**Background**

Machine tools need their slideways and bearings oiled in small, regular doses. Our customers, who build such machines, do this with metering valves along a single main line. They want a centralized lubrication pump unit: an oil tank with a motor-driven pump, hung on the machine and switched by its control. The metering valves reload only when the line has lost its pressure.

**Goals**

- Hold at least 5 litres of oil at a filling.
- Deliver at least 450 cc/min at 20 bar in the main line, with 68 cSt oil on 50 Hz.
- Pump oils from 50 to 1,000 cSt.
- Bring the line below 1 bar within 3 minutes of stopping.
- Prime itself after running dry.
- Signal line pressure reached, low oil before air is drawn in, and an overheated motor.
- Allow filling from above, and yearly cleaning of the intake, with the unit still on the machine.

**Constraints**

- 1,500 units a year.
- At most 480 mm high, 300 mm along the wall and 250 mm out from it, without the machine's own plug and pipe.
- At most 15 kg filled.
- Pressure never above 35 bar, at any setting.
- Hangs from two M8 bolts, level and 180 mm apart, in a vertical wall.
- The main line joins on a 10 mm pipe end.
- Supply is 400 V three-phase, with 24 V signals. All wiring meets the machine's ten-pole, size 10B plug, which has female contacts.
- The connector must bear 200 N as the plug is pushed on.
- The motor must be a standard IEC type that customers can replace.
- Machine-shop surroundings with coolant splashes; IP33.

The maker is a fluid-equipment firm with machining, sheet-metal, assembly and test shops. Outside suppliers cover castings, forgings, plastics, rubber, springs, tube work, printing, heat treatment and coating.

**Design reasoning**

**Where the pump goes**

The unit has to push thick oil, but first it has to suck it in. At 1,000 cSt and 600 cc/min, 100 mm of pipe with an 8 mm bore loses about 0.09 bar. With a 4 mm bore the loss is sixteen times as much, 1.4 bar, which is more than the atmosphere can supply. So the suction side must be short and wide.

I compare two layouts. Motor and pump could stand beside a tall, narrow tank. About 115 x 110 mm inside and 400 mm of oil would hold 5 litres, so it fits the limits. But that pump needs a shaft seal, and what the seal leaks runs down the machine. I hang the pump in the oil instead, under a motor that stands on the lid. Gear leakage then falls back into the tank and no shaft seal is needed. The suction pipe is 10 x 1 tube, 100 mm long.

The tank is 120 x 223 mm at the floor and 250 mm high. It is filled to 17 mm under the lid, which is 5.5 litres with the pump in place. I mould it in PA6 with a 2.5 mm wall. A welded tank of 1.5 mm steel has about 0.2 m2 of sheet and weighs 2.3 kg, against roughly 0.6 kg for the plastic. That would take the filled unit from 13 to nearly 15 kg, with no slack left, and every seam would have to be welded oil-tight.

The lid carries everything, so it also carries the wall flange: one 3 mm steel sheet, laser cut, bent up once and powder coated. The weight, 128 N at about 70 mm from the wall, and the connector's 200 N at 76 mm bend a section 236 mm wide with a modulus of 354 mm3. That gives 68 MPa on average, and more near the bolts, still to be worked out, against the 235 MPa of S235.

**Gears and motor**

I drive a gear pump directly from a four-pole motor at 1,340 rpm. The gears have module 1 and 12 teeth, are 5.5 mm wide and sit 12.6 mm apart. They sweep 2π x 5.5 x (7.3² - 6.3² - 0.73) = 445 mm3 a turn, or 596 cc/min. I estimate 16% leakage, which leaves 500. Gears 4.5 mm wide that lose the same 96 cc/min would give about 390, too little.

At 30 bar the ideal torque is 0.445 cc x 3 MPa / 2π = 0.21 N m. With friction I expect about 0.31. A 90 W motor gives 0.64 N m. A 60 W motor would cover the running load, but I want the reserve for a cold start in thick oil. The motor is a bought IEC 56 B14.

An aluminium carrier passes through the lid, centres on the motor's 50 mm spigot and centres the pump with a 36 mm register. A slotted steel coupling takes the drive shaft's flat tang with 0.25 mm of play, so small offsets do no harm and no thrust reaches the gears.

The gears are hobbed from 16MnCr5, case-hardened and ground. They run in cast iron: valve block above, gear housing around, cover below, all located by two dowels. The housing is 0.04 mm thicker than the gears, so its faces and those of its neighbours must be ground flat.

**Letting the line go again**

The line must vent after every stop. A solenoid valve would do it, but the phases, thermostat and two switches already use nine of the ten poles. It would have to share a feed with a switch, and the machine's control would need one more output. So I let the pump's own pressure work the valve.

A 6 mm piston joins the main line to the return pipe while the pump rests. Its spring gives 4.2 N at rest and 8.9 N at the end of the 5.5 mm stroke, so 28.3 mm2 of piston moves between 1.5 and 3.1 bar. The line is shut after 2.75 mm, at 2.3 bar. The check ball, on a 4 mm seat with the same spring, opens at 4.23 N / 12.57 mm2 = 3.4 bar, well after the line is shut. After the stop, the ball holds the line's oil back from the piston's end and the spring returns the piston.

A dry pump must get rid of its air. A 0.6 mm hole in the piston passes it to the return pipe. Oil at full flow would need 35 m/s through that hole, over 5 bar, so it shifts the piston instead and closes the hole.

The piston seals only by its fit, so it is hardened 100Cr6, ground to 5.995 mm in a honed 6 mm bore.

The relief valve is a ball on a 5 mm seat under 50 N, which is 25 bar. A locked screw sets it from 13 bar up to a step at 30. All three valves lie in one milled block, 72 x 96 x 26 mm, with straight drillings. Two of these are shut by expander plugs.

**Wires, filler and outlet on one lid**

The connector covers 94 x 49 mm. Lengthening the lid by 49 mm to seat it would bring the lid alone to 285 of the 300 mm along the wall, and the pressure switch would still need a bracket. I put both on a bridge of 3 mm galvanised sheet instead, laser cut and bent. Its roof is open over the filler and float switch, and a tongue in front carries the pressure switch.

The float trips with the oil about 71 mm above the underside of the tank. The strainer's openings end at 31 mm, so they stay covered. The return pipe ends at 40 mm, also under oil, so the vented line draws no air.

An aluminium outlet block on the lid joins the 6 x 1 delivery pipe to the 10 mm standpipe and to the pressure switch's tube. Motor, switches, connector, filler, strainer, unions and fasteners are bought.

**Putting it together**

The pump is built on the valve block: plugs, dowels, housing, gears, cover, then the valves. The lid gets its studs, the motor, the coupling and the carrier, and the pump is screwed under the carrier. Outlet block and pipes follow, then the bridge, switches and filler, then the wiring. The unit is tested and its relief valve set over an oil bath. The gasket and tank go on last, with six M4 screws from above, followed by the drain plug and the sensing tube with its tie.

**Check against the brief**

- Filling: met, 5.5 litres against 5.
- Flow: to be tested; estimated 500 cc/min. A 25 bar setting leaves about 21 bar for the line.
- Oil range: to be tested. At 1,000 cSt I estimate 0.25 bar of suction loss. The delivery pipe takes about 3 bar, so thick oil may need a higher setting.
- Venting: to be tested. I estimate up to 2 s with 68 cSt and 30 s with 1,000 cSt, or about 2 minutes if the widest fit, high friction and the 30 bar setting meet.
- Priming: to be tested.
- Signals: all three provided; the low-oil trip leaves 40 mm over the strainer's openings.
- Pressure limit: the screw stops at a nominal 30 bar. The 5 bar left are only 0.9 mm of spring, so the tolerances of spring, seat and step must be added up before release; the spring's spread is to be tested.
- Size: met; 429 mm high, 260 along the wall, about 214 out from it, against 480, 300 and 250.
- Mass: met, 13 kg against 15.
- Wall bolts: met, 180 mm apart as asked, but access to one is tight, see below.
- Pipe end, plug, supply and standard motor: met, with a 10 mm standpipe, male 10B insert, 400 V star winding and IEC 56 B14.
- 200 N on the connector: to be tested; I estimate about 110 MPa in the bridge, whose DX51D guarantees no yield strength.
- IP33: to be tested.
- Filling in place: met, from above. Cleaning: open until the buyer confirms about 240 mm free below to drop the tank.
- 1,500 a year: not shown; machining and assembly hours have to be worked out.

Some weak spots remain:

- A 100 N knock on the pressure switch may reach 240 MPa at a relief in the bridge, and could bend it slightly. The sheet must change to S350GD, which yields at 350 MPa.
- The strainer stops only 0.25 mm, far coarser than the piston's fit, so clean oil matters. A cleanliness class must be set and asked of the buyer.
- Two swapped phases stop delivery, hence the arrow on the cowl.
- One wall bolt has only 21 mm in front of it, so studs and a ring spanner suit best. An M8 x 16 with its 5.3 mm head is 0.3 mm too long to go in straight, and must be tilted into the 16 mm slot.
- One tank screw needs an angled key.
- About 0.17 litre stays below the drain.

design.py (build123d, millimetres) builds the pieces and their assembly, and ends with product, the parts list, where each made piece names the folder of its shop programs. Its other words: bodies: what moves as one, the first standing still; joins: how the copies of a body hold; joints: a tree, each at 0 in the pose drawn; after: joints that move first; holds_by: the pair that keeps a setting, or hand, or load; stops: copies that meet at the end of a range; couples: gears, screws, belts and cables; springs: their two ends; order: each copy with the way it comes from, and how far; show: about six seconds of the product at work; stands: false if it is held, hung or bolted down; mounted: what a wall, door or bench holds; comes_out: pulls right out; yearly: how many are made in a year; spec: the ratings, loads, sizes and flows of such a product; harnesses: wires and cables with their ends, holds and runs, cut to length; fills: oil, gas, sand, potting or vacuum in a vessel, not drawn; tolerances: datums, sizes and fits that matter, by piece. Part 1 of 3:

FILE: design.py
"""Centralized oil lubrication unit: 6 litre tank, gear pump of 500 cc/min, with check, vent and relief valves."""
from math import acos, cos, pi, radians, sin, sqrt, tan

from build123d import *


# Threads: major diameter, pitch
M3, M4, M5, M12_FINE, M16, M20, M25, M27, M30 = (3, 0.5), (4, 0.7), (5, 0.8), (12, 1), (16, 1.5), (20, 1.5), (25, 1.5), (27, 1.5), (30, 1.5)
G1_8, G1_4, G3_8 = (9.728, 0.907), (13.157, 1.337), (16.662, 1.337)  # ISO 228
M4_CLEAR, M5_CLEAR, THREAD_LEAD = 4.5, 5.5, 0.7

# Tank
TANK_W, TANK_L, TANK_H, TANK_R, FLOOR_R, TANK_DRAFT = 120, 223, 250, 3, 2, 0.6
TANK_WALL = 2.5
NOTCH, GROOVE_W, GROOVE_DEPTH, LEDGE_Z = 9, 14, 8, 231
RIM_W, RIM_L, RIM_H, RIM_R = 129, 232, 8, 6.5
RIM_SCREW_X, RIM_SCREW_Y = RIM_W / 2 - RIM_R, RIM_L / 2 - RIM_R
RIM_SCREWS = [(i * RIM_SCREW_X, j * RIM_SCREW_Y) for i in (-1, 1) for j in (-1, 0, 1)]
RIM_BOSS_D, LID_INSERT_D, LID_INSERT_L, LID_INSERT_FLANGE, CORE_TIP_D = 11, 5.6, 8.4, 7.5, 4.8  # bosses with threaded inserts
DRAIN_Y, DRAIN_Z, DRAIN_SEAT_D = -72, 17, 28
DRAIN_BOSS_D, DRAIN_BOSS_L, BUSH_D, BUSH_L, BUSH_GROOVE_D, BUSH_GROOVE = 27, 14, 21, 10, 19.5, (-6, -4)
DRAIN_LIP, DRAIN_MOUTH = 2, 17  # the ring seals on this lip of the tank, outside the seam round the bush
GASKET_T, GASKET_SQUEEZE, GASKET_HOLE, GASKET_PAD, GASKET_R, PAPER_T = 2, 0.4, 8.5, 6.5, 2, 0.5

# Lid
LID_T, LID_L, LID_BACK, LID_CORNER = 3, 236, -70, 5
LID_FRONT = RIM_W / 2
LID_Z = TANK_H + GASKET_T - GASKET_SQUEEZE
LID_TOP = LID_Z + LID_T
FLANGE_H, SLOT_Y, SLOT_Z, SLOT_L, SLOT_W = 38, 90, 25, 16, 8.5  # slots for M8 bolts
MOTOR_AT, MOTOR_Z = (0, -50), LID_TOP + PAPER_T
LEVEL_AT, LEVEL_HOLE, LEVEL_STUD_PITCH, LEVEL_FLANGE_T = (-19, 92), 19, 34, 3
FILLER_AT, FILLER_HOLE, FILLER_H, FILLER_THREAD_L = (12, 92), 27.5, 70, 6
LEVEL_RING, FILLER_RING, OUTLET_RING, CORD, GROOVE = 20, 28, 19, 1.5, (2, 1.15)  # O-rings, squeezed 23%
OUTLET_AT, OUTLET_HOLE = (39, 60), 17
COLLAR_HOLE, EARTH_AT, LUG_T, LOCK_WASHER = 54.5, (-30, 8), 0.8, (7.6, 4.1, 0.9)
CLIP_AT, CLIP_REACH, CLIP_T, CLIP_W = (26, 21), 10, 1.2, 9

# Motor, IEC 56 B14: spigot 50 x 2.5, four M5 on 65, shaft 9 x 20, key 3 x 3
SPIGOT_D, SPIGOT_H, B14_D, B14_CIRCLE, SHAFT_D, SHAFT_L, KEY_W, KEY_L, KEY_TOP = 50, 2.5, 80, 65, 9, 20, 3, 14, 5.7
B14_HOLES = [(B14_CIRCLE / 2 * cos(a), B14_CIRCLE / 2 * sin(a)) for a in map(radians, (45, 135, 225, 315))]
CORE_R, SHIELD_R, FIN_R, FIN_T, FIN_PITCH, FIN_Z = 45, 50, 54, 2.4, 9, (27, 112)
COWL_Z, COWL_TOP, COWL_SCREW_Z, COWL_SCREW_ANGLE, ARROW_Z = 114, 174, 123, 7, 151
BOX_Z, BOX_W, BOX_X, BOX_WALL, BOX_SCREW_PITCH = 57, 80, (54, 83), 3, 72
GLAND_X, GLAND_Z, GLAND_L = 67, (BOX_Z - 16, BOX_Z + 16), 24
STUD_X, STUD_Y, STUD_PITCH, EARTH_STUD, STAT_BLOCK = 63, (-10, -26), 14, (2, BOX_Z - 29), (-2, BOX_Z + 27)

# Bridge
BRIDGE_X, BRIDGE_Y, BRIDGE_TOP = (-46, 75), (15, 117), 337
BRIDGE_T = 3
APRON_Z, TONGUE_Z, TONGUE_Y, TONGUE_R = 255, 178, 72, 3
HATCH_X, HATCH_Y, HATCH_R = (-32.5, 62), 67, 5  # the roof is open over filler and level switch
FOOT_X, FOOT_Y, TOE_X, TOE_Y, RELIEF_SLOT_W, FOOT_RELIEF = -63, 100, 52, (78, 102), 6, 10  # back and front foot
FOOT_STUDS, TOE_STUDS = [(-57.5, 26), (-57.5, 70)], [(57.5, 84), (57.5, 96)]
FLOOR_GLAND_X, FLOOR_GLAND_HOLE = -16, 25.5  # from the middle of the socket

# Multipole inlet, size 10B: surface housing with feet on 82 x 40, insert screwed on 57 x 27; and pressure switch
SOCKET_AT, SOCKET_L, SOCKET_W, SOCKET_H, SOCKET_FEET, SOCKET_FLOOR, ENTRY_Z = (6, 40), 74, 43, 51, (82, 40), 4, 17
ENTRY_X = SOCKET_L / 2 + 10
PIVOT_X, PIVOT_Z, LEVER_SWING, BACK_LEVER_DROP = 20, 38, 30, 20
INSERT_Z, INSERT_SEAT, INSERT_PLATE, INSERT_FEET, PIN_PITCH, PIN_D, PIN_L = 33, 48, 3, (57, 27), (7.5, 10), 2.5, 9
SOCKET_SCREWS = [(SOCKET_AT[0] + i * SOCKET_FEET[0] / 2, SOCKET_AT[1] + j * SOCKET_FEET[1] / 2) for i in (-1, 1) for j in (-1, 1)]
SWITCH_Y, SWITCH_Z, SWITCH_W, SWITCH_H, SWITCH_D, SWITCH_EARS = 40, 211, 38, 36, 24, [(-15, -26), (16, 18)]
SWITCH_PORT_Z, SWITCH_PLUG_Z, BRANCH_ANGLE, BRANCH_Z, BRANCH_L = -28, 25, -50, -9, 31
POWER_CABLE_D, SIGNAL_CABLE_D, EARTH_WIRE_D, SENSING_TUBE_D = 6.4, 5.6, 3, 4
ENTRY_CABLES = [(0, -3.3, SIGNAL_CABLE_D), (0, 3.3, SIGNAL_CABLE_D)]
FLOOR_CABLES = [(2, -4, POWER_CABLE_D), (2, 4, SIGNAL_CABLE_D), (-5.5, 0, EARTH_WIRE_D)]

# Carrier and coupling
CARRIER_H, CARRIER_D, CARRIER_FLANGE_T, CARRIER_BORE, CARRIER_WINDOW, CARRIER_WINDOW_Z = 30, 55, 7, 30, 8, 8
COLLAR_D, COLLAR_H, SPIGOT_SEAT_H, REGISTER_D, REGISTER_H, REGISTER_PLAY = 54, 3.2, 3.5, 36, 2.5, 0.04
MOUNT_SCREWS = [(22.5 * cos(a), 22.5 * sin(a)) for a in map(radians, (80, 260))]
MOUNT_TAP, WEDGE_T = 11, 1.8
COUPLING_D, COUPLING_L, COUPLING_Z, DRIVE_SLOT_W, DRIVE_SLOT_H, KEYWAY_TOP, SET_SCREW_Z = 18, 26, MOTOR_Z - 30, 3, 6.5, 5.9, 19
COUPLING_BORE_L, CHIP_HOLE, CHIP_HOLE_Z, EDGE, SLOT_LEAD = 16, 4, 13, 0.5, 0.6  # the shaft bottoms in the bore

# Gear pump, from the motor's axis; it sweeps 0.445 cc a turn
MODULE, TEETH, SHIFT, PRESSURE_ANGLE, GEAR_W = 1, 12, 0.3, 20, 5.5
TIP_D, CENTRES = MODULE * (TEETH + 2 + 2 * SHIFT), MODULE * (TEETH + 2 * SHIFT)
JOURNAL_BORE, JOURNAL_L, DRIVE_SHAFT_L, NECK_D, NECK_W, TANG_L = 7, 11, 35, 6.5, 1, 7
TANG_W = DRIVE_SLOT_W - 0.25  # the play takes up 0.12 of offset between motor and pump
RUNNING_PLAY, TIP_PLAY, SIDE_PLAY = 0.03, 0.08, 0.04
JOURNAL_D, HOUSING_T = JOURNAL_BORE - RUNNING_PLAY, GEAR_W + SIDE_PLAY
MESH_X, PORT_Y, PORT_D = -CENTRES / 2, 8.5, 5
TRAP_W, TRAP_DEPTH, TRAP_Y = 2.5, 1, 2.2
JOURNALS = [(0, 0), (-CENTRES, 0)]
PUMP_L, PUMP_W, PUMP_R, COVER_T = 48, 34, 5, 14
PUMP_SCREWS = [(MESH_X + x, y) for x in (-15, 15) for y in (-12, 12)]
DOWELS, DOWEL_D, DOWEL_L, DOWEL_DEPTH, PUMP_TAP = [(MESH_X + x, 0) for x in (-19, 19)], 4, 20, 8, 12
G1_8_DEPTH, G1_4_DEPTH, STUD_L = 9.5, 13.5, 8
SUCTION_D, SUCTION_L, STRAINER_D, STRAINER_H = 10, 100, 40, 30

# Valve block, from the motor's axis and the gear face
BLOCK_X, BLOCK_Y, BLOCK_H, BLOCK_R, RECESS_H, VALVE_Z, RISER_H, KEY_HOLE = (-36, 36), (-30, 66), 26, 3, 3, 17, 20, 6
PISTON_Y, PISTON_BORE, PISTON_BORE_END, COLLAR_X, STROKE = 54, 6, -8, 19, 5.5
LINK_X, LINK_END, VENT_X, CHANNEL_D, EXPANDER_D, EXPANDER_L = 8, 38, 9, 2.5, 6, 6.5
PISTON_L, PISTON_GROOVE, PISTON_WAIST, PISTON_NECK, PISTON_COLLAR, PISTON_STEM = 22, (-12.5, -9), 4, 5.5, (8, 2), (4.6, 4)
PISTON_PLAY, PISTON_LEAD = 0.005, 0.3  # a ground piston in a honed bore: the fit is its only seal
PISTON_D = PISTON_BORE - PISTON_PLAY
BLEED_BORE, BLEED_L, BLEED_D, BLEED_Z = 1.5, 12, 0.6, sum(PISTON_GROOVE) / 2
CAP_AF, CAP_HEAD, CAP_SHANK, CAP_TAP, CAP_RELIEF_D, CAP_MOUTH, CAP_BORE, RELIEF_W = 17, 11, 14, 15.5, 10.5, 8.5, 7, 2
CAP_CROWN = [(8, CAP_HEAD), (10.5, CAP_HEAD - 1.5)]
VENT_SPRING = {"wire": 0.6, "outer": 6.4, "active_coils": 8, "free_length": 25, "fitted_length": 20}  # 1.5 to 3.1 bar on the piston, 3.4 on the check ball
RELIEF_SPRING = {"wire": 1.2, "outer": 7.4, "active_coils": 8, "free_length": 21.5, "fitted_length": 17}  # 25 bar
BALLS_Y, BALL_D, BALL_ROOM, BALL_LIFT = 35, 7, 8, 1  # the check valve opens toward +x, the relief valve toward -x
SEAT_SLOPE = tan(radians(31)) / 2  # depth of the 118 degree seat for each mm across
CHECK_D, LINE_X, RING_T = 4, 17, 1
CHECK_SPRING_AT = BLOCK_X[1] + RING_T - STUD_L - VENT_SPRING["fitted_length"]
CHECK_BALL_AT = CHECK_SPRING_AT - sqrt(BALL_D**2 - (VENT_SPRING["outer"] - 2 * VENT_SPRING["wire"]) ** 2) / 2
CHECK_SEAT = CHECK_BALL_AT - sqrt(BALL_D**2 - CHECK_D**2) / 2
RELIEF_FACE, RELIEF_SEAT, SPILL_X, SPILL_D = -BLOCK_X[0], 11, -15.5, 4
RELIEF_BALL_AT = RELIEF_SEAT + sqrt(BALL_D**2 - PORT_D**2) / 2
RELIEF_SPRING_AT = RELIEF_BALL_AT + sqrt(BALL_D**2 - (RELIEF_SPRING["outer"] - 2 * RELIEF_SPRING["wire"]) ** 2) / 2
ADJUSTER_L, ADJUSTER_NOSE, ADJUSTER_TAP, ADJUSTER_POCKET, ADJUSTER_SLOT = 24, 3, 12, (8, 10), (2, 2.4)
ADJUSTER_AT, ADJUSTER_IN = RELIEF_SPRING_AT + RELIEF_SPRING["fitted_length"] - ADJUSTER_POCKET[1], 0.8  # so far in, its nose meets a step, at 30 bar
BLOCK_Z = LID_Z - CARRIER_H - BLOCK_H
COVER_Z = BLOCK_Z - HOUSING_T - COVER_T

# Pipes, outlet block and level switch
PIPE_D, PIPE_WALL, PIPE_BEND, PIPE_Z, RETURN_L, UNION_SEAT, UNION_L = 6, 1, 18, 130, 140, 16, 30
UNION_AF, SUCTION_UNION_AF, STUD_BORE = 14, 17, 6
PIPE_RUN = Vector(*OUTLET_AT) - Vector(MOTOR_AT[0] + LINE_X, MOTOR_AT[1] + BALLS_Y)
PIPE_LEGS = (BLOCK_Z - UNION_SEAT - PIPE_Z, LID_TOP - UNION_SEAT - PIPE_Z)
OUTLET_W, OUTLET_L, OUTLET_H, OUTLET_Z, SENSING_Y, OUTLET_SCREW_Y, OUTLET_TAP = 25, 40, 44, 32, -5, 16, 11
ELBOW_REACH, ELBOW_DROP, STUB_L = 13, 22, 62
LEVEL_HEAD_H, LEVEL_STEM_L, FLOAT_H, FLOAT_TRAVEL = 14, 210, 35, 20
PLUG_H, PLUG_CABLE_Z, PLUG_REACH = 29, 20, 31

UP, CUT = (Align.CENTER, Align.CENTER, Align.MIN), Mode.SUBTRACT


def rod(d, z0, z1, mode=Mode.ADD):
    with Locations((0, 0, z0)):
        Cylinder(d / 2, z1 - z0, align=UP, mode=mode)


def hexagon(flats, z0, z1, mode=Mode.ADD, plane=Plane.XY):
    with BuildSketch(plane.offset(z0)) as outline:
        RegularPolygon(flats / 2, 6, major_radius=False)
    extrude(outline.sketch, z1 - z0, mode=mode)


def revolved(*points, mode=Mode.ADD):
    """A body of revolution about z, through points (radius, z)."""
    with BuildSketch(Plane.XZ) as half:
        Polygon(*points, align=None)
    revolve(half.sketch, Axis.Z, mode=mode)


def tap_drill(thread):
    return round((thread[0] - thread[1]) * 20) / 20


def tapped(thread, depth):
    """A blind tapped hole, drilled 1.5 pitches deeper than its thread."""
    Hole(thread[0] / 2, depth)
    Hole(tap_drill(thread) / 2, depth + 1.5 * thread[1])


def facing(at, way):
    return Plane(at, z_dir=way).location


def bent_strip(points, t):
    """The section of a sheet whose middle runs through points (x, z), with an inside radius of one thickness."""
    with BuildSketch(Plane.XZ) as strip:
        with BuildLine():
            FilletPolyline(*points, radius=1.5 * t)
        trace(line_width=t)
    return strip.sketch


def tank_plan(wall=0):
    with BuildSketch() as plan:
        Rectangle(TANK_W, TANK_L)
        with GridLocations(TANK_W, TANK_L, 2, 2):
            Rectangle(2 * NOTCH, 2 * NOTCH, mode=CUT)
        with GridLocations(TANK_W, 0, 2, 1):
            Rectangle(2 * GROOVE_DEPTH, GROOVE_W, mode=CUT)
        fillet(plan.vertices(), TANK_R)
        if wall:
            offset(amount=-wall)
    return plan.sketch


def drain_coring():  # hollows the foot of the drain's boss from below
    with BuildPart() as pocket:
        with BuildSketch():
            with Locations((TANK_W / 2 - DRAIN_BOSS_L / 2, DRAIN_Y)):
                RectangleRounded(DRAIN_BOSS_L - 2 * TANK_WALL, DRAIN_BOSS_D - 4, 1)
        extrude(amount=DRAIN_Z, taper=1)
        with Locations(facing((TANK_W / 2, DRAIN_Y, DRAIN_Z), (1, 0, 0))):
            Hole(DRAIN_BOSS_D / 2 - 0.5, DRAIN_BOSS_L)
    return pocket.part


def make_drain_bush(bore=G3_8[0]):  # G3/8 port; its knurl is turned, but not drawn
    with BuildPart() as bush:
        revolved((bore / 2, 0), (BUSH_D / 2, 0), *[(d / 2, BUSH_GROOVE[k]) for d, k in ((BUSH_D, 1), (BUSH_GROOVE_D, 1), (BUSH_GROOVE_D, 0), (BUSH_D, 0))],
                 (BUSH_D / 2, -BUSH_L), (bore / 2, -BUSH_L))
    return bush.part


def insert_core():  # the core of an insert's hole, from the rim down
    with BuildPart() as pin:
        revolved((0, 0), (LID_INSERT_D / 2, 0), (LID_INSERT_D / 2 - 0.04, -LID_INSERT_L - 1), (CORE_TIP_D / 2, LEDGE_Z - TANK_H), (0, LEDGE_Z - TANK_H))
    return pin.part


def tank_bodies():
    """The tank's outside, and the room inside it."""
    grow, shelf, coring = LEDGE_Z * tan(radians(TANK_DRAFT)), LEDGE_Z + TANK_WALL, drain_coring()
    with BuildPart() as outside:
        extrude(tank_plan(), LEDGE_Z, taper=-TANK_DRAFT)
        fillet(outside.edges().group_by(Axis.Z)[0], FLOOR_R)
        with BuildSketch(Plane.XY.offset(LEDGE_Z)):
            RectangleRounded(TANK_W + 2 * grow, TANK_L + 2 * grow, TANK_R + grow)
        extrude(amount=TANK_H - RIM_H - LEDGE_Z, taper=-TANK_DRAFT)
        with BuildSketch(Plane.XY.offset(TANK_H)):
            RectangleRounded(RIM_W, RIM_L, RIM_R)
        extrude(amount=RIM_H, dir=(0, 0, -1), taper=1)
        add(coring, mode=CUT)
    with BuildPart() as room:
        extrude(tank_plan(TANK_WALL).moved(Pos(0, 0, TANK_WALL)), LEDGE_Z, taper=-TANK_DRAFT)
        with BuildSketch(Plane.XY.offset(shelf)):
            RectangleRounded(TANK_W + 2 * (grow - TANK_WALL), TANK_L + 2 * (grow - TANK_WALL), TANK_R)
        extrude(amount=TANK_H - shelf, taper=-TANK_DRAFT)
        with Locations(*[(x, y, shelf) for x, y in RIM_SCREWS]):
            Cone(RIM_BOSS_D / 2 + 0.2, RIM_BOSS_D / 2, TANK_H - shelf, align=UP, mode=CUT)
        with BuildSketch(Plane((TANK_W / 2 - DRAIN_BOSS_L, DRAIN_Y, DRAIN_Z), x_dir=(0, 1, 0), z_dir=(1, 0, -tan(radians(1))))):
            Circle(DRAIN_BOSS_D / 2)
            Trapezoid(DRAIN_BOSS_D + 1, DRAIN_Z, 88, align=(Align.CENTER, Align.MAX))
        extrude(amount=DRAIN_BOSS_L, mode=CUT)
    return outside.part, room.part


def make_tank():
    (outside, room), bush, pin = tank_bodies(), make_drain_bush(tap_drill(G3_8)), insert_core()
    with BuildPart() as tank:
        add(outside)
        add(room, mode=CUT)
        with Locations(*[(x, y, TANK_H) for x, y in RIM_SCREWS]):
            add(pin, mode=CUT)
        with Locations(facing((TANK_W / 2, DRAIN_Y, DRAIN_Z), (1, 0, 0))):
            rod(DRAIN_SEAT_D, 0, 1, CUT)
            Hole(DRAIN_MOUTH / 2, DRAIN_LIP)
            Hole(tap_drill(G3_8) / 2, DRAIN_BOSS_L + 1)
            add(bush.moved(Pos(0, 0, -DRAIN_LIP)), mode=CUT)
    return tank.part


def gasket_window():
    """Corners of the opening, which leaves a pad round each screw."""
    x, y = RIM_SCREW_X - GASKET_PAD, RIM_SCREW_Y - GASKET_PAD
    quarter = [(x, GASKET_PAD), (TANK_W / 2, GASKET_PAD), (TANK_W / 2, y), (x, y), (x, TANK_L / 2)]
    half = quarter + [(-x, y) for x, y in reversed(quarter)]
    return half + [(-x, -y) for x, y in half]


def make_gasket():
    with BuildSketch() as window:
        Polygon(*gasket_window(), align=None)
        fillet(window.vertices(), GASKET_R)
    with BuildPart() as gasket:
        with BuildSketch():
            RectangleRounded(RIM_W, RIM_L, RIM_R)
            add(window.sketch, mode=CUT)
            with Locations(*RIM_SCREWS):
                Circle(GASKET_HOLE / 2, mode=CUT)
        extrude(amount=GASKET_T)
    return gasket.part


def make_motor_gasket():
    with BuildPart() as gasket:
        rod(B14_D, 0, PAPER_T)
        Hole(COLLAR_D / 2)
        with Locations(*B14_HOLES):
            Hole(M5[0] / 2)
    return gasket.part


def around(at, places):
    return [(at[0] + x, at[1] + y) for x, y in places]


LEVEL_STUDS = around(LEVEL_AT, [(0, -LEVEL_STUD_PITCH / 2), (0, LEVEL_STUD_PITCH / 2)])
OUTLET_SCREWS = [(0, -OUTLET_SCREW_Y), (0, OUTLET_SCREW_Y)]
LID_HOLES = [(M5_CLEAR, around(MOTOR_AT, B14_HOLES)), (M4_CLEAR, RIM_SCREWS + around(OUTLET_AT, OUTLET_SCREWS)),
             (COLLAR_HOLE, [MOTOR_AT]), (LEVEL_HOLE, [LEVEL_AT]), (FILLER_HOLE, [FILLER_AT]), (OUTLET_HOLE, [OUTLET_AT])]
LID_STUDS = [*LEVEL_STUDS, *FOOT_STUDS, *TOE_STUDS, CLIP_AT, EARTH_AT]


def make_lid():
    back = LID_BACK + LID_T / 2
    with BuildPart() as lid:
        extrude(bent_strip([(back, FLANGE_H), (back, LID_T / 2), (LID_FRONT, LID_T / 2)], LID_T), LID_L / 2, both=True)
        fillet(lid.edges().filter_by(Axis.Z).group_by(Axis.X)[-1], LID_CORNER)
        with BuildSketch():
            for d, places in [*LID_HOLES, (M4[0], LID_STUDS)]:
                with Locations(*places):
                    Circle(d / 2)
        extrude(amount=LID_T, mode=CUT)
        with BuildSketch(Plane.YZ.offset(LID_BACK)):
            with Locations((-SLOT_Y, SLOT_Z), (SLOT_Y, SLOT_Z)):
                SlotOverall(SLOT_L, SLOT_W)
        extrude(amount=LID_T, mode=CUT)
    return lid.part


def make_bridge():
    """Drawn in the product's frame."""
    half, (y0, y1), notch = BRIDGE_T / 2, BRIDGE_Y, LID_TOP + FOOT_RELIEF
    back, front, top, foot = BRIDGE_X[0] + half, BRIDGE_X[1] - half, BRIDGE_TOP - half, LID_TOP + half
    strip = bent_strip([(FOOT_X, foot), (back, foot), (back, top), (front, top), (front, TONGUE_Z)], BRIDGE_T)
    toe = bent_strip([(front, notch), (front, foot), (TOE_X, foot)], BRIDGE_T)
    with BuildPart() as bridge:
        extrude(strip.moved(Pos(0, y0, 0)), y1 - y0, dir=(0, 1, 0))
        with Locations((front, TONGUE_Y, APRON_Z), (back, FOOT_Y, notch)):
            Box(40, y1, APRON_Z, align=(Align.CENTER, Align.MIN, Align.MAX), mode=CUT)
        fillet(bridge.edges().filter_by(Axis.X).group_by(Axis.Z)[0], TONGUE_R)
        with BuildSketch(Plane.YZ.offset(front)):  # room for the front foot, with a relief at each side
            with Locations((sum(TOE_Y) / 2, notch - FOOT_RELIEF)):
                Rectangle(TOE_Y[1] - TOE_Y[0], FOOT_RELIEF + BRIDGE_T)
                with GridLocations(TOE_Y[1] - TOE_Y[0] + RELIEF_SLOT_W, 0, 2, 1):
                    SlotOverall(2 * FOOT_RELIEF, RELIEF_SLOT_W, rotation=90)
        extrude(amount=half, both=True, mode=CUT)
        extrude(toe.moved(Pos(0, TOE_Y[0], 0)), TOE_Y[1] - TOE_Y[0], dir=(0, 1, 0))
        with BuildSketch(Plane.XY.offset(top)):
            with Locations((sum(HATCH_X) / 2, y1)):
                RectangleRounded(HATCH_X[1] - HATCH_X[0], 2 * (y1 - HATCH_Y), HATCH_R)
            with Locations((SOCKET_AT[0] + FLOOR_GLAND_X, SOCKET_AT[1])):
                Circle(FLOOR_GLAND_HOLE / 2)
        extrude(amount=half, both=True, mode=CUT)
        with Locations(*[(x, y, foot) for x, y in FOOT_STUDS + TOE_STUDS], *[(x, y, top) for x, y in SOCKET_SCREWS]):
            Hole(M4_CLEAR / 2, BRIDGE_T)
        with Locations(*[facing((front, SWITCH_Y + y, SWITCH_Z + z), (1, 0, 0)) for y, z in SWITCH_EARS]):
            Hole(M4_CLEAR / 2, BRIDGE_T)
    return bridge.part


def make_carrier():
    flange, top = CARRIER_H - CARRIER_FLANGE_T, CARRIER_H + COLLAR_H
    with BuildPart() as carrier:
        rod(REGISTER_D - REGISTER_PLAY, -REGISTER_H, 0)
        rod(CARRIER_D, 0, flange)
        rod(B14_D, flange, CARRIER_H)
        rod(COLLAR_D, CARRIER_H, top)
        rod(SPIGOT_D, top - SPIGOT_SEAT_H, top, CUT)
        Hole(CARRIER_BORE / 2)
        with Locations(*[(x, y, CARRIER_H) for x, y in B14_HOLES]):
            Hole(M5_CLEAR / 2, CARRIER_FLANGE_T)
        with Locations(*[facing((x, y, 0), (0, 0, -1)) for x, y in MOUNT_SCREWS]):
            tapped(M5, MOUNT_TAP)
        with Locations(facing((CARRIER_D / 2, 0, CARRIER_WINDOW_Z), (1, 0, 0))):
            Hole(CARRIER_WINDOW / 2, CARRIER_D / 2)
    return carrier.part


def make_coupling():  # keyed hub 9, DIN 6885
    with BuildPart() as coupling:
        rod(COUPLING_D, 0, COUPLING_L)
        chamfer(coupling.edges().filter_by(GeomType.CIRCLE), EDGE)
        rod(SHAFT_D, COUPLING_L - COUPLING_BORE_L, COUPLING_L, CUT)
        Box(DRIVE_SLOT_W, COUPLING_D, DRIVE_SLOT_H, align=UP, mode=CUT)
        with BuildSketch(Plane.XZ):  # lead-in for the tang
            RegularPolygon(DRIVE_SLOT_W / 2 + SLOT_LEAD, 4)
        extrude(amount=COUPLING_D / 2, both=True, mode=CUT)
        with Locations((0, 0, CHIP_HOLE_Z)):
            Box(KEYWAY_TOP, KEY_W, COUPLING_L, align=(Align.MIN, Align.CENTER, Align.MIN), mode=CUT)
        with Locations(facing((COUPLING_D / 2, 0, CHIP_HOLE_Z), (1, 0, 0))):  # the keyway is slotted blind, and runs out here
            Hole(CHIP_HOLE / 2, COUPLING_D / 2)
        with Locations(facing((-COUPLING_D / 2, 0, SET_SCREW_Z), (-1, 0, 0))):
            Hole(M4[0] / 2, COUPLING_D / 2)
    return coupling.part


def gear_outline():
    pressure, pitch_r = radians(PRESSURE_ANGLE), MODULE * TEETH / 2
    base_r, root_r = pitch_r * cos(pressure), TIP_D / 2 - 2.25 * MODULE
    base_half = (pi / 2 + 2 * SHIFT * tan(pressure)) / TEETH + tan(pressure) - pressure
    radii = [base_r + (TIP_D / 2 - base_r) * (k / 5) ** 1.5 for k in range(6)]
    flank = [(r, base_half - tan(acos(base_r / r)) + acos(base_r / r)) for r in radii]
    with BuildSketch() as outline:
        with BuildLine():
            for k in range(TEETH):
                at = lambda r, a: (r * cos(a + 2 * pi * k / TEETH), r * sin(a + 2 * pi * k / TEETH))
                rising, falling = [at(r, -a) for r, a in flank], [at(r, a) for r, a in flank]
                Spline(*rising)
                ThreePointArc(rising[-1], at(TIP_D / 2, 0), falling[-1])
                Spline(*falling)
                ThreePointArc(falling[0], at(root_r, pi / TEETH), at(base_r, 2 * pi / TEETH - base_half))
        make_face()
    return outline.sketch


def make_idler_gear(upper=JOURNAL_L):
    with BuildPart() as gear:
        rod(JOURNAL_D, -JOURNAL_L, GEAR_W + upper)
        chamfer(gear.edges().filter_by(GeomType.CIRCLE), EDGE)
        rod(TIP_D, -NECK_W, GEAR_W + NECK_W, CUT)
        rod(NECK_D, -NECK_W, GEAR_W + NECK_W)
        extrude(gear_outline(), GEAR_W, dir=(0, 0, 1))
    return gear.part


def make_drive_gear():
    body = make_idler_gear(DRIVE_SHAFT_L)
    with BuildPart() as gear:
        add(body)
        with Locations((0, 0, GEAR_W + DRIVE_SHAFT_L - TANG_L)):
            with GridLocations(TANG_W + JOURNAL_D, 0, 2, 1):
                Box(JOURNAL_D, 2 * JOURNAL_D, TANG_L, align=UP, mode=CUT)
    return gear.part


def pump_plate(t):
    """What gear housing and cover share. In the cover the dowel holes end blind, and shut the dowels in."""
    with BuildSketch() as plan:
        with Locations((MESH_X, 0)):
            RectangleRounded(PUMP_L, PUMP_W, PUMP_R)
        with Locations(*PUMP_SCREWS):
            Circle(M4_CLEAR / 2, mode=CUT)
    extrude(plan.sketch, t)
    with Locations(*[(x, y, t) for x, y in DOWELS]):
        Hole(DOWEL_D / 2, DOWEL_DEPTH)


def make_gear_housing():
    with BuildPart() as housing:
        pump_plate(HOUSING_T)
        with BuildSketch():
            with Locations(*JOURNALS):
                Circle((TIP_D + TIP_PLAY) / 2)
            with Locations((MESH_X, 0)):
                SlotCenterToCenter(2 * PORT_Y, PORT_D, rotation=90)
        extrude(amount=HOUSING_T, mode=CUT)
    return housing.part


def make_pump_cover():
    with BuildPart() as cover:
        pump_plate(COVER_T)
        with Locations(*JOURNALS):
            Hole(JOURNAL_BORE / 2)
        with Locations(facing((MESH_X, -PORT_Y, 0), (0, 0, -1))):
            tapped(G1_8, G1_8_DEPTH)
            Hole(PORT_D / 2)
    return cover.part


def seat_depth(face, seat, bore):
    """How deep a ball's room is drilled, so that the drill's point meets the bore at the seat."""
    return face - seat - (BALL_ROOM - bore) * SEAT_SLOPE


def ball_seat(face, seat, bore):  # the ball is struck once, to bed it
    Hole(BALL_ROOM / 2, seat_depth(face, seat, bore))
    with Locations((0, 0, seat - face - bore * SEAT_SLOPE)):
        Cone(0, BALL_ROOM / 2, BALL_ROOM * SEAT_SLOPE, align=UP, mode=CUT)


def make_valve_block():
    (x0, x1), (y0, y1), down = BLOCK_X, BLOCK_Y, (0, 0, -1)
    with BuildPart() as block:
        with BuildSketch():
            with Locations(((x0 + x1) / 2, (y0 + y1) / 2)):
                RectangleRounded(x1 - x0, y1 - y0, BLOCK_R)
            with Locations(*JOURNALS):
                Circle(JOURNAL_BORE / 2, mode=CUT)
            with Locations(*MOUNT_SCREWS):
                Circle(M5_CLEAR / 2, mode=CUT)
            with Locations(*B14_HOLES):  # a key reaches the motor's screws through these
                Circle(KEY_HOLE / 2, mode=CUT)
        extrude(amount=BLOCK_H)
        rod(REGISTER_D, BLOCK_H - RECESS_H, BLOCK_H, CUT)
        with Locations(*DOWELS):
            Hole(DOWEL_D / 2, DOWEL_DEPTH)
        with Locations(*[facing((x, y, 0), down) for x, y in PUMP_SCREWS]):
            tapped(M4, PUMP_TAP)
        with BuildSketch():  # these grooves free the oil that the teeth trap in mesh
            with GridLocations(0, PORT_Y + TRAP_Y, 1, 2):
                with Locations((MESH_X, 0)):
                    SlotCenterToCenter(PORT_Y - TRAP_Y, TRAP_W, rotation=90)
        extrude(amount=TRAP_DEPTH, mode=CUT)
        with Locations((MESH_X, PORT_Y)):  # riser from the gears
            Hole(PORT_D / 2, RISER_H)
        for x, d, end in ((MESH_X, PORT_D, PORT_Y), (LINK_X, CHANNEL_D, LINK_END)):  # the pump's gallery, and the link from line to vent valve
            with Locations(facing((x, y1, VALVE_Z), (0, 1, 0))):
                Hole(EXPANDER_D / 2, EXPANDER_L)
                Hole(d / 2, y1 - end)
        with Locations(facing((x0, BALLS_Y, VALVE_Z), (-1, 0, 0))):  # relief valve
            Hole(M12_FINE[0] / 2, ADJUSTER_TAP)
            Hole(tap_drill(M12_FINE) / 2, RELIEF_FACE - ADJUSTER_AT + ADJUSTER_IN)
            Hole(PORT_D / 2, MESH_X - x0)
            ball_seat(RELIEF_FACE, RELIEF_SEAT, PORT_D)
        with Locations((SPILL_X, BALLS_Y)):
            Hole(SPILL_D / 2, VALVE_Z)
        with Locations(facing((x1, BALLS_Y, VALVE_Z), (1, 0, 0))):  # check valve
            tapped(G1_8, G1_8_DEPTH)
            Hole(CHECK_D / 2, x1 - MESH_X)
            ball_seat(x1, CHECK_SEAT, CHECK_D)
        with Locations(facing((x1, PISTON_Y, VALVE_Z), (1, 0, 0))):  # vent valve
            tapped(M12_FINE, CAP_TAP)
            Hole(PISTON_BORE / 2, x1 - PISTON_BORE_END)
        with Locations(facing((COLLAR_X, PISTON_Y, VALVE_Z), (1, 0, 0))):  # lead-in for the piston's lands
            CounterSinkHole(PISTON_BORE / 2, PISTON_BORE / 2 + PISTON_LEAD, 1, 90)
        for x, y, d in ((LINE_X, BALLS_Y, CHECK_D), (VENT_X, PISTON_Y, CHANNEL_D)):  # line port, and return to the tank
            with Locations(facing((x, y, 0), down)):
                tapped(G1_8, G1_8_DEPTH)
                Hole(d / 2, VALVE_Z)
    return block.part


def make_piston():
    with BuildPart() as piston:
        rod(PISTON_D, -PISTON_L, PISTON_GROOVE[0])
        rod(PISTON_WAIST, *PISTON_GROOVE)
        rod(PISTON_D, PISTON_GROOVE[1], -NECK_W)
        rod(PISTON_NECK, -NECK_W, 0)
        rod(PISTON_COLLAR[0], 0, PISTON_COLLAR[1])
        rod(PISTON_STEM[0], PISTON_COLLAR[1], PISTON_COLLAR[1] + PISTON_STEM[1])
        rod(BLEED_BORE, -PISTON_L, BLEED_L - PISTON_L, CUT)
        with Locations(facing((PISTON_WAIST / 2, 0, BLEED_Z), (1, 0, 0))):  # passes the air of a dry pump; oil shifts the piston, which shuts it
            Hole(BLEED_D / 2, PISTON_WAIST / 2)
    return piston.part


CAP_STOP = COLLAR_X + PISTON_COLLAR[1] + STROKE - BLOCK_X[1]
CAP_FLOOR = CAP_STOP - STROKE + VENT_SPRING["fitted_length"]


def make_valve_cap():
    with BuildPart() as cap:
        hexagon(CAP_AF, 0, CAP_HEAD)
        revolved((0, 0), (CAP_CROWN[1][0], 0), *reversed(CAP_CROWN), (0, CAP_HEAD), mode=Mode.INTERSECT)
        rod(M12_FINE[0], -CAP_SHANK, -RELIEF_W)
        chamfer(cap.edges().sort_by(Axis.Z)[0], THREAD_LEAD)
        rod(CAP_RELIEF_D, -RELIEF_W, 0)
        rod(CAP_MOUTH, -CAP_SHANK, CAP_STOP, CUT)
        rod(CAP_BORE, CAP_STOP, CAP_FLOOR, CUT)
        Hole(CHANNEL_D / 2)
    return cap.part


def make_adjuster():
    with BuildPart() as screw:
        rod(M12_FINE[0], ADJUSTER_NOSE, ADJUSTER_L)
        chamfer(screw.edges().filter_by(GeomType.CIRCLE), THREAD_LEAD)
        rod(M12_FINE[0] - 2 * THREAD_LEAD, 0, ADJUSTER_NOSE)
        rod(ADJUSTER_POCKET[0], 0, ADJUSTER_POCKET[1], CUT)
        with Locations((0, 0, ADJUSTER_L)):
            Box(M12_FINE[0], ADJUSTER_SLOT[0], 2 * ADJUSTER_SLOT[1], mode=CUT)
    return screw.part


def make_tube(outer, bore, length):
    with BuildPart() as tube:
        rod(outer, 0, length)
        Hole(bore / 2)
    return tube.part


def make_vent_spring(sizes=VENT_SPRING):
    return make_tube(sizes["outer"], sizes["outer"] - 2 * sizes["wire"], sizes["fitted_length"])


def make_relief_spring():
    return make_vent_spring(RELIEF_SPRING)


def make_suction_pipe():
    return make_tube(SUCTION_D, SUCTION_D - 2 * PIPE_WALL, SUCTION_L)


def make_return_pipe():  # it ends under the oil, so that no air enters the vented line
    return make_tube(PIPE_D, PIPE_D - 2 * PIPE_WALL, RETURN_L)


def make_delivery_pipe():
    with BuildPart() as pipe:
        with BuildLine(Plane.XZ):
            FilletPolyline((0, PIPE_LEGS[0]), (0, 0), (PIPE_RUN.length, 0), (PIPE_RUN.length, PIPE_LEGS[1]), radius=PIPE_BEND)
        with BuildSketch(Plane.XY.offset(PIPE_LEGS[0])):
            Circle(PIPE_D / 2)
            Circle(PIPE_D / 2 - PIPE_WALL, mode=CUT)
        sweep()
    return pipe.part


def ring_groove(bore):
    inner, (width, depth) = (bore + CORD - GROOVE[0]) / 2, GROOVE
    revolved((inner, 0), (inner + width, 0), (inner + width, depth), (inner, depth), mode=CUT)


def make_outlet_block():
    with BuildPart() as block:
        Box(OUTLET_W, OUTLET_L, OUTLET_H, align=UP)
        ring_groove(OUTLET_RING)
        with Locations(facing((0, 0, 0), (0, 0, -1))):
            tapped(G1_8, G1_8_DEPTH)
            Hole(CHECK_D / 2, OUTLET_Z)
        with Locations(*[facing((x, y, 0), (0, 0, -1)) for x, y in OUTLET_SCREWS]):
            tapped(M4, OUTLET_TAP)
        with Locations(facing((0, OUTLET_L / 2, OUTLET_Z), (0, 1, 0))):  # main line: G1/4 port
            tapped(G1_4, G1_4_DEPTH)
            Hole(PORT_D / 2, OUTLET_L / 2 - SENSING_Y + CHANNEL_D)
        with Locations(facing((OUTLET_W / 2, SENSING_Y, OUTLET_Z), (1, 0, 0))):  # sensing line
            tapped(G1_8, G1_8_DEPTH)
            Hole(CHANNEL_D / 2, OUTLET_W / 2)
    return block.part


# Bought units


def octagon(size, corner, x):
    with BuildSketch(Plane.YZ.offset(x)) as outline:
        with Locations((0, BOX_Z)):
            Rectangle(size, size)
        chamfer(outline.vertices(), corner)
    return outline.sketch


BOX_SCREWS = [(i * BOX_SCREW_PITCH / 2, BOX_Z + j * BOX_SCREW_PITCH / 2) for i in (-1, 1) for j in (-1, 1)]
COWL_SCREWS = [Rot(0, 0, COWL_SCREW_ANGLE + a) * facing((FIN_R + 1, 0, COWL_SCREW_Z), (1, 0, 0)) for a in range(0, 360, 90)]
TIE_SCREWS = [Rot(0, 0, a) * facing((SHIELD_R, 0, z), (0, 0, way)) for a in range(0, 360, 90) for z, way in ((19, -1), (121, 1)) if a or way > 0]


def make_motor_housing():
    low, high = FIN_Z
    with BuildPart() as housing:
        with BuildSketch():
            with PolarLocations(FIN_R - 10, 4):
                with GridLocations(0, FIN_PITCH, 1, 7):
                    Rectangle(24, FIN_T)
            with PolarLocations(FIN_R - 10, 4, 45):
                Rectangle(24, FIN_T)
        extrude(amount=high + 8)
        revolved((0, low), (SHIELD_R, low), (FIN_R, low + 8), (FIN_R, high + 8), (0, high + 8), mode=Mode.INTERSECT)
        revolved((0, -SPIGOT_H), (SPIGOT_D / 2, -SPIGOT_H), (SPIGOT_D / 2, 0), (B14_D / 2, 0), (43, 3), (45, 9), (47, 11), (48, 18), (SHIELD_R, 20),
                 (SHIELD_R, low), (CORE_R, low + 2), (CORE_R, high), (47, high), (47, 127), (30, 131), (0, 131))
        with PolarLocations(SHIELD_R, 4):  # lugs of the tie screws
            rod(8, 19, 120)
            rod(8.1, 31, 38, CUT)
            rod(8.1, 106, 113, CUT)
            rod(8, 120, 121)
        with Locations(*COWL_SCREWS):
            rod(7, -12, -0.8)
            Hole(M4[0] / 2, 8)
        with Locations(*TIE_SCREWS):
            rod(7.2, 0, 8, CUT)
            Hole(M4[0] / 2, 28)
        with Locations(*[(-35, y, z) for y in (-34, 34) for z in (52, 92)]):  # pads for feet
            Box(16, 16, 15)
        with Locations((40, 0, BOX_Z)):
            Box(20, 64, 58)
        extrude(octagon(BOX_W - 2, 10, BOX_X[0]), BOX_X[1] - BOX_X[0])
        with BuildSketch(Plane.YZ.offset(BOX_X[1])):
            with Locations(*BOX_SCREWS):
                Circle(5)
        extrude(amount=-9)
        extrude(octagon(BOX_W - 2 - 2 * BOX_WALL, 11, BOX_X[0] + BOX_WALL), BOX_X[1] - BOX_X[0], mode=CUT)
        with Locations((BOX_X[0] - 2, 0, BOX_Z)):
            Box(4, 60, 54)
        with Locations(*[facing((BOX_X[1], y, z), (1, 0, 0)) for y, z in BOX_SCREWS]):
            Hole(M4[0] / 2, 9)
        with Locations(*[facing((GLAND_X, BOX_W / 2 - 1, z), (0, 1, 0)) for z in GLAND_Z]):
            rod(20, -6, 0)
            Hole(M16[0] / 2, 6)
        with Locations(facing((BOX_X[0] + BOX_WALL, *EARTH_STUD), (1, 0, 0))):
            rod(8, 0, STUD_X - BOX_X[0] - BOX_WALL)
            rod(M4[0], 0, 12)
        with Locations(*B14_HOLES):
            Hole(M5[0] / 2, 10)
        Hole(SHAFT_D / 2 + 0.03)
    return housing.part


def make_box_seal():
    with BuildPart() as seal:
        extrude(octagon(BOX_W - 2, 10, BOX_X[0]), -4)
        with Locations((BOX_X[0] - 2, 0, BOX_Z)):
            Box(4, 60, 54, mode=CUT)
        rod(2 * FIN_R + 2, 0, 120, CUT)
    return seal.part


def make_terminal_board():
    floor = BOX_X[0] + BOX_WALL
    with BuildPart() as board:
        with Locations((floor, sum(STUD_Y) / 2, BOX_Z)):
            Box(STUD_X - floor, 28, 3 * STUD_PITCH, align=(Align.MIN, Align.CENTER, Align.CENTER))
        with Locations(*[facing((STUD_X, y, BOX_Z + k * STUD_PITCH), (1, 0, 0)) for y in STUD_Y for k in (-1, 0, 1)]):
            rod(M4[0], 0, 10)
        with Locations((STUD_X, STUD_Y[1], BOX_Z)):  # star link
            Box(2, 8, 2 * STUD_PITCH + 8)
        with Locations((floor, *STAT_BLOCK)):  # terminals of the winding thermostat
            Box(12, 12, 14, align=(Align.MIN, Align.MAX, Align.CENTER))
    return board.part


def make_box_cover():
    with BuildPart() as cover:
        with BuildSketch(Plane.YZ.offset(BOX_X[1])):
            with Locations((0, BOX_Z)):
                RectangleRounded(BOX_W + 2, BOX_W + 2, 5)
            with Locations(*BOX_SCREWS):
                Circle(M4_CLEAR / 2, mode=CUT)
        extrude(amount=6)
        extrude(octagon(BOX_W - 5, 11, BOX_X[1] + 6), 4, taper=25)
        extrude(octagon(BOX_W - 10, 11, BOX_X[1]), 7, mode=CUT)
    return cover.part


def make_motor_cowl():
    skirt, waist, crown, t = FIN_R + 1, FIN_R - 1, 45, 0.8
    with BuildPart() as arrow:
        with BuildSketch(Plane.YZ):
            with Locations((0, ARROW_Z)):
                Polygon((-15, -2), (7, -2), (7, -4), (16, 0), (7, 4), (7, 2), (-15, 2), align=None)
        extrude(amount=skirt)
        rod(2 * waist - 0.6, COWL_Z, COWL_TOP, CUT)
    with BuildPart() as cowl:
        for inset, mode in ((0, Mode.ADD), (t, CUT)):
            with BuildSketch(Plane.XZ) as half:
                Polygon(*[(max(r - inset, 0), min(z, COWL_TOP - inset)) for r, z in
                          ((0, COWL_Z), (skirt, COWL_Z), (skirt, 131), (waist, 137), (waist, 161), (crown, COWL_TOP), (0, COWL_TOP))], align=None)
                fillet([v for v in half.vertices() if v.X > 1 and v.Y > COWL_Z], 4)
            revolve(axis=Axis.Z, mode=mode)
        with Locations(*[Pos(0, 0, COWL_TOP) * at for at in GridLocations(8, 8, 10, 10) if at.position.length < 37]):
            Box(6, 6, 4, mode=CUT)
        with Locations(*COWL_SCREWS):
            Hole(M4_CLEAR / 2, 3)
        add(arrow.part, mode=CUT)
    return cowl.part


def make_key():  # DIN 6885 A, where it lies in the motor's shaft
    with BuildPart() as key:
        with BuildSketch(Plane.YZ.offset(KEY_TOP)):
            with Locations((0, -SHAFT_L / 2 - 1)):
                SlotOverall(KEY_L, KEY_W, rotation=90)
        extrude(amount=-KEY_W)
    return key.part


def make_motor_shaft():
    key = make_key()
    with BuildPart() as shaft:
        rod(SHAFT_D, -SHAFT_L, 160)
        chamfer(shaft.edges().sort_by(Axis.Z)[0], 0.5)
        add(key, mode=CUT)
    return shaft.part


def make_motor_fan():
    with BuildPart() as fan:
        rod(84, 138, 140)
        rod(18, 138, 160)
        with PolarLocations(27, 8):
            with Locations((0, 0, 138)):
                Box(38, 1.6, 20, align=UP)
        rod(SHAFT_D, 138, 160, CUT)
    return fan.part


def make_gland(flats, thread, length, cables, stud=6):
    with BuildPart() as gland:
        rod(thread[0], -stud, 0)
        hexagon(flats, 0, 5)
        rod(thread[0], 5, 8)
        hexagon(flats, 8, length - 6)
        revolved((0, length - 6), (flats / 2, length - 6), (flats / 2 - 1, length - 2), (flats / 2 - 3, length), (0, length))
        rod(thread[0] - 5, -stud, length - 10, CUT)
        rod(thread[0] - 6, length - 1, length, CUT)  # down to the seal
        for x, y, d in cables:
            with Locations((x, y)):
                Hole(d / 2)
    return gland.part


INSERT_SCREWS = [(i * INSERT_FEET[0] / 2, j * INSERT_FEET[1] / 2) for i in (-1, 1) for j in (-1, 1)]
PINS = {n: (PIN_PITCH[0] * ((n - 1) % 5 - 2), PIN_PITCH[1] / (2 if n > 5 else -2)) for n in range(1, 11)}


def make_socket_housing():
    with BuildPart() as housing:
        with BuildSketch():
            RectangleRounded(SOCKET_L, SOCKET_W, 4)
        extrude(amount=SOCKET_H)
        with BuildSketch():
            RectangleRounded(2 * ENTRY_X, SOCKET_FEET[1] + 9, 4)
        extrude(amount=SOCKET_FLOOR)
        Box(2 * ENTRY_X, 22, ENTRY_Z, align=UP)  # ribs under the bosses
        with GridLocations(*SOCKET_FEET, 2, 2):
            rod(8, SOCKET_FLOOR, 2 * ENTRY_Z, CUT)
            Hole(M4_CLEAR / 2, SOCKET_FLOOR)
        with Locations(facing((0, 0, ENTRY_Z), (1, 0, 0))):
            rod(26, -ENTRY_X, ENTRY_X)
            rod(M20[0], 0, ENTRY_X, CUT)
        with Locations(*[facing((x, 0, PIVOT_Z), (0, 1, 0)) for x in (-PIVOT_X, PIVOT_X)]):
            Cylinder(3, SOCKET_W + 9)
        with Locations((0, 0, SOCKET_FLOOR)):
            Box(SOCKET_L - 6, SOCKET_W - 6, SOCKET_H, align=UP, mode=CUT)
        with Locations((FLOOR_GLAND_X, 0)):  # entry in the floor
            Hole(M25[0] / 2, SOCKET_FLOOR)
        with BuildSketch(Plane.XY.offset(INSERT_SEAT)):  # lugs for the insert
            Rectangle(SOCKET_L - 6, SOCKET_W - 6)
            Rectangle(INSERT_FEET[0] - 7, SOCKET_W, mode=CUT)
            Rectangle(SOCKET_L, INSERT_FEET[1] - 7, mode=CUT)
            with Locations(*INSERT_SCREWS):
                Circle(M3[0] / 2, mode=CUT)
        extrude(amount=-7)
    return housing.part


def make_socket_seal():
    with BuildPart() as seal:
        with BuildSketch(Plane.XY.offset(SOCKET_H)):
            RectangleRounded(SOCKET_L, SOCKET_W, 4)
            Rectangle(SOCKET_L - 6, SOCKET_W - 6, mode=CUT)
        extrude(amount=5)
    return seal.part


def make_socket_insert():  # male: the supply's half of the connector carries the shrouded contacts
    floor = INSERT_SEAT + INSERT_PLATE
    with BuildPart() as insert:
        with BuildSketch(Plane.XY.offset(INSERT_Z)):  # screw terminals
            Rectangle(INSERT_FEET[0] - 8, SOCKET_W - 9)
            Rectangle(SOCKET_L - 10, INSERT_FEET[1] - 8)
        extrude(amount=INSERT_SEAT - INSERT_Z)
        with BuildSketch(Plane.XY.offset(INSERT_SEAT)):
            Rectangle(SOCKET_L - 7, SOCKET_W - 7)
            with Locations(*INSERT_SCREWS):
                Circle(1.7, mode=CUT)
        extrude(amount=INSERT_PLATE)
        with BuildSketch(Plane.XY.offset(floor)):  # collar round the pins
            RectangleRounded(44, 21, 1.5)
            Rectangle(41, 18, mode=CUT)
        extrude(amount=PIN_L + 1)
        with Locations(*PINS.values()):  # silvered contact pins
            rod(PIN_D, floor, floor + PIN_L)
        fillet(insert.edges().filter_by(GeomType.CIRCLE).group_by(Axis.Z)[-2], 1)
    return insert.part


def make_socket_lever():
    """About its pivot, open."""
    inside = SOCKET_W / 2 + 0.5
    with BuildPart() as lever:
        with BuildSketch(Plane.XZ.offset(inside)) as cheek:
            Polygon((-6, -6), (33, -6), (33, 3), (17, 29), (2, 29), (2, 22), (8, 19), (7, 10), (-6, 6), align=None)
            corners = cheek.vertices()
            fillet([v for v in corners if v.X > 15 and v.Y > 0], 12)
            fillet([v for v in corners if v.X < 15 or v.Y < 0], 2.5)
            Circle(3.1, mode=CUT)
            with Locations((13, 20)):
                Circle(2, mode=CUT)
        extrude(amount=2.5)
        with Locations(facing((6, -inside, 25.5), (0, -1, 0))):
            rod(7, 0, 5)
        mirror(about=Plane.XZ)
    return lever.part


def make_lever_grip():
    inside = SOCKET_W / 2 + 3
    with BuildPart() as grip:
        with BuildSketch(Plane.XZ):
            Polygon((28, -6), (39, -6), (39, 1), (34, 5), (22, 7), align=None)
        extrude(amount=inside + 2.5, both=True)
        with BuildSketch(Plane.XY.offset(-6)):  # lip for the thumb
            with Locations((39, 0)):
                Trapezoid(2 * inside - 10, 5, 45, rotation=-90, align=(Align.CENTER, Align.MIN))
        extrude(amount=7)
        Box(66, 2 * inside, 20, mode=CUT)
    return grip.part

def make_pressure_switch():
    """Its back lies on x = 0."""
    with BuildPart() as switch:
        with BuildSketch(Plane.YZ):
            RectangleRounded(SWITCH_W, SWITCH_H, 3)
        extrude(amount=SWITCH_D)
        with BuildSketch(Plane.YZ):
            for y, z in SWITCH_EARS:
                with Locations((y, z)):
                    Circle(5)
                    Rectangle(10, 10, align=(Align.CENTER, Align.MIN if z < 0 else Align.MAX))
        extrude(amount=4)
        with Locations((SWITCH_D / 2, 0, SWITCH_PORT_Z)):
            Box(22, 22, 12, align=UP)
            Box(21, 21, SWITCH_PLUG_Z - SWITCH_PORT_Z, align=UP)
            Hole(G1_4[0] / 2, 13)
        with Locations((SWITCH_D / 2, 0, SWITCH_PLUG_Z)):
            Hole(M3[0] / 2, 10)
        with Locations(*[facing((4, y, z), (1, 0, 0)) for y, z in SWITCH_EARS]):
            rod(8, 0, SWITCH_D, CUT)
            Hole(M4_CLEAR / 2, 4)
        with Locations(*SWITCH_SCREWS):
            rod(5.8, 0, 2, CUT)
            Hole(M3[0] / 2, 9)
    return switch.part


SWITCH_SCREWS = [facing((SWITCH_D - 2, y, z), (1, 0, 0)) for y in (-14, 14) for z in (-12, 12)]


def make_plug():  # EN 175301-803 form B, its cable toward +y
    with BuildPart() as plug:
        for length, height in ((21, PLUG_H), (25, 3)):  # body and foot
            with BuildSketch():
                RectangleRounded(23, length, 2)
            extrude(amount=height)
        with Locations(*[(x, 0, PLUG_CABLE_Z + k * 3) for x in (-11.5, 11.5) for k in (-1, 0, 1, 2)]):  # grips
            Box(1, 15, 1, mode=CUT)
        with Locations(facing((0, 0, PLUG_CABLE_Z), (0, 1, 0))):
            rod(16, 0, PLUG_REACH - 7)
        hexagon(14, PLUG_REACH - 7, PLUG_REACH, plane=Plane((0, 0, PLUG_CABLE_Z), z_dir=(0, 1, 0)))
        rod(7, PLUG_H - 2, PLUG_H, CUT)
        Hole(1.7)
    return plug.part


BRANCH = Rot(0, 0, BRANCH_ANGLE) * Pos(0, 0, BRANCH_Z) * Rot(0, 90, 0)


def make_tee():
    with BuildPart() as tee:
        rod(G1_4[0], 0, 10)
        rod(15, -30, 0)
        hexagon(17, -27, -20)
        hexagon(15, -52, -33)
        rod(13, -55, -27)
        fillet(tee.edges().sort_by(Axis.Z)[0], 2.5)
        with Locations(BRANCH):
            rod(13, 0, BRANCH_L - 12)
        hexagon(12, BRANCH_L - 12, BRANCH_L, plane=Plane(BRANCH))
        rod(4, -40, 10, CUT)
        with Locations(BRANCH):
            rod(2.5, 0, BRANCH_L, CUT)
    return tee.part


def make_union(pipe, flats):
    bore = pipe - 2 * PIPE_WALL
    with BuildPart() as union:
        rod(G1_8[0], -STUD_L, 0)
        hexagon(flats, 0, 14)
        rod(flats - 2, 14, 18)
        hexagon(flats, 18, UNION_L)
        Hole(min(bore, STUD_BORE) / 2)
        rod(bore, 2, UNION_SEAT, CUT)
        rod(pipe, UNION_SEAT, UNION_L, CUT)
    return union.part


def make_elbow():
    leg = Plane((0, 0, ELBOW_REACH), x_dir=(0, 1, 0), z_dir=(1, 0, 0))
    with BuildPart() as elbow:
        rod(G1_8[0], -STUD_L, 0)
        hexagon(14, 0, 4)
        rod(10, 4, ELBOW_REACH + 5)
        with Locations(leg.location):
            rod(8, 0, ELBOW_DROP)
        hexagon(10, ELBOW_DROP - 10, ELBOW_DROP, plane=leg)
        rod(3, -STUD_L, ELBOW_REACH + 2, CUT)
        with Locations(leg.location):
            rod(2.5, 0, ELBOW_DROP, CUT)
    return elbow.part


def make_outlet_stub():
    with BuildPart() as stub:
        rod(G1_4[0], -12, 0)
        hexagon(19, 0, 11)
        rod(10, 11, STUB_L)
        chamfer(stub.edges().sort_by(Axis.Z)[-1], 0.8)
        Hole(3)
    return stub.part


def make_strainer():
    with BuildPart() as strainer:
        rod(STRAINER_D, -STRAINER_H, -10)
        rod(STRAINER_D - 2, 1 - STRAINER_H, -11, CUT)
        with Locations((0, 0, -20)):
            with PolarLocations(STRAINER_D / 2, 24):
                Box(4, 2, 14, mode=CUT)
        hexagon(17, -10, 0)
        Hole(G1_8[0] / 2, 11)
    return strainer.part


def make_o_ring(bore):
    with BuildPart() as ring:
        Torus((bore + CORD) / 2, CORD / 2)
    return ring.part
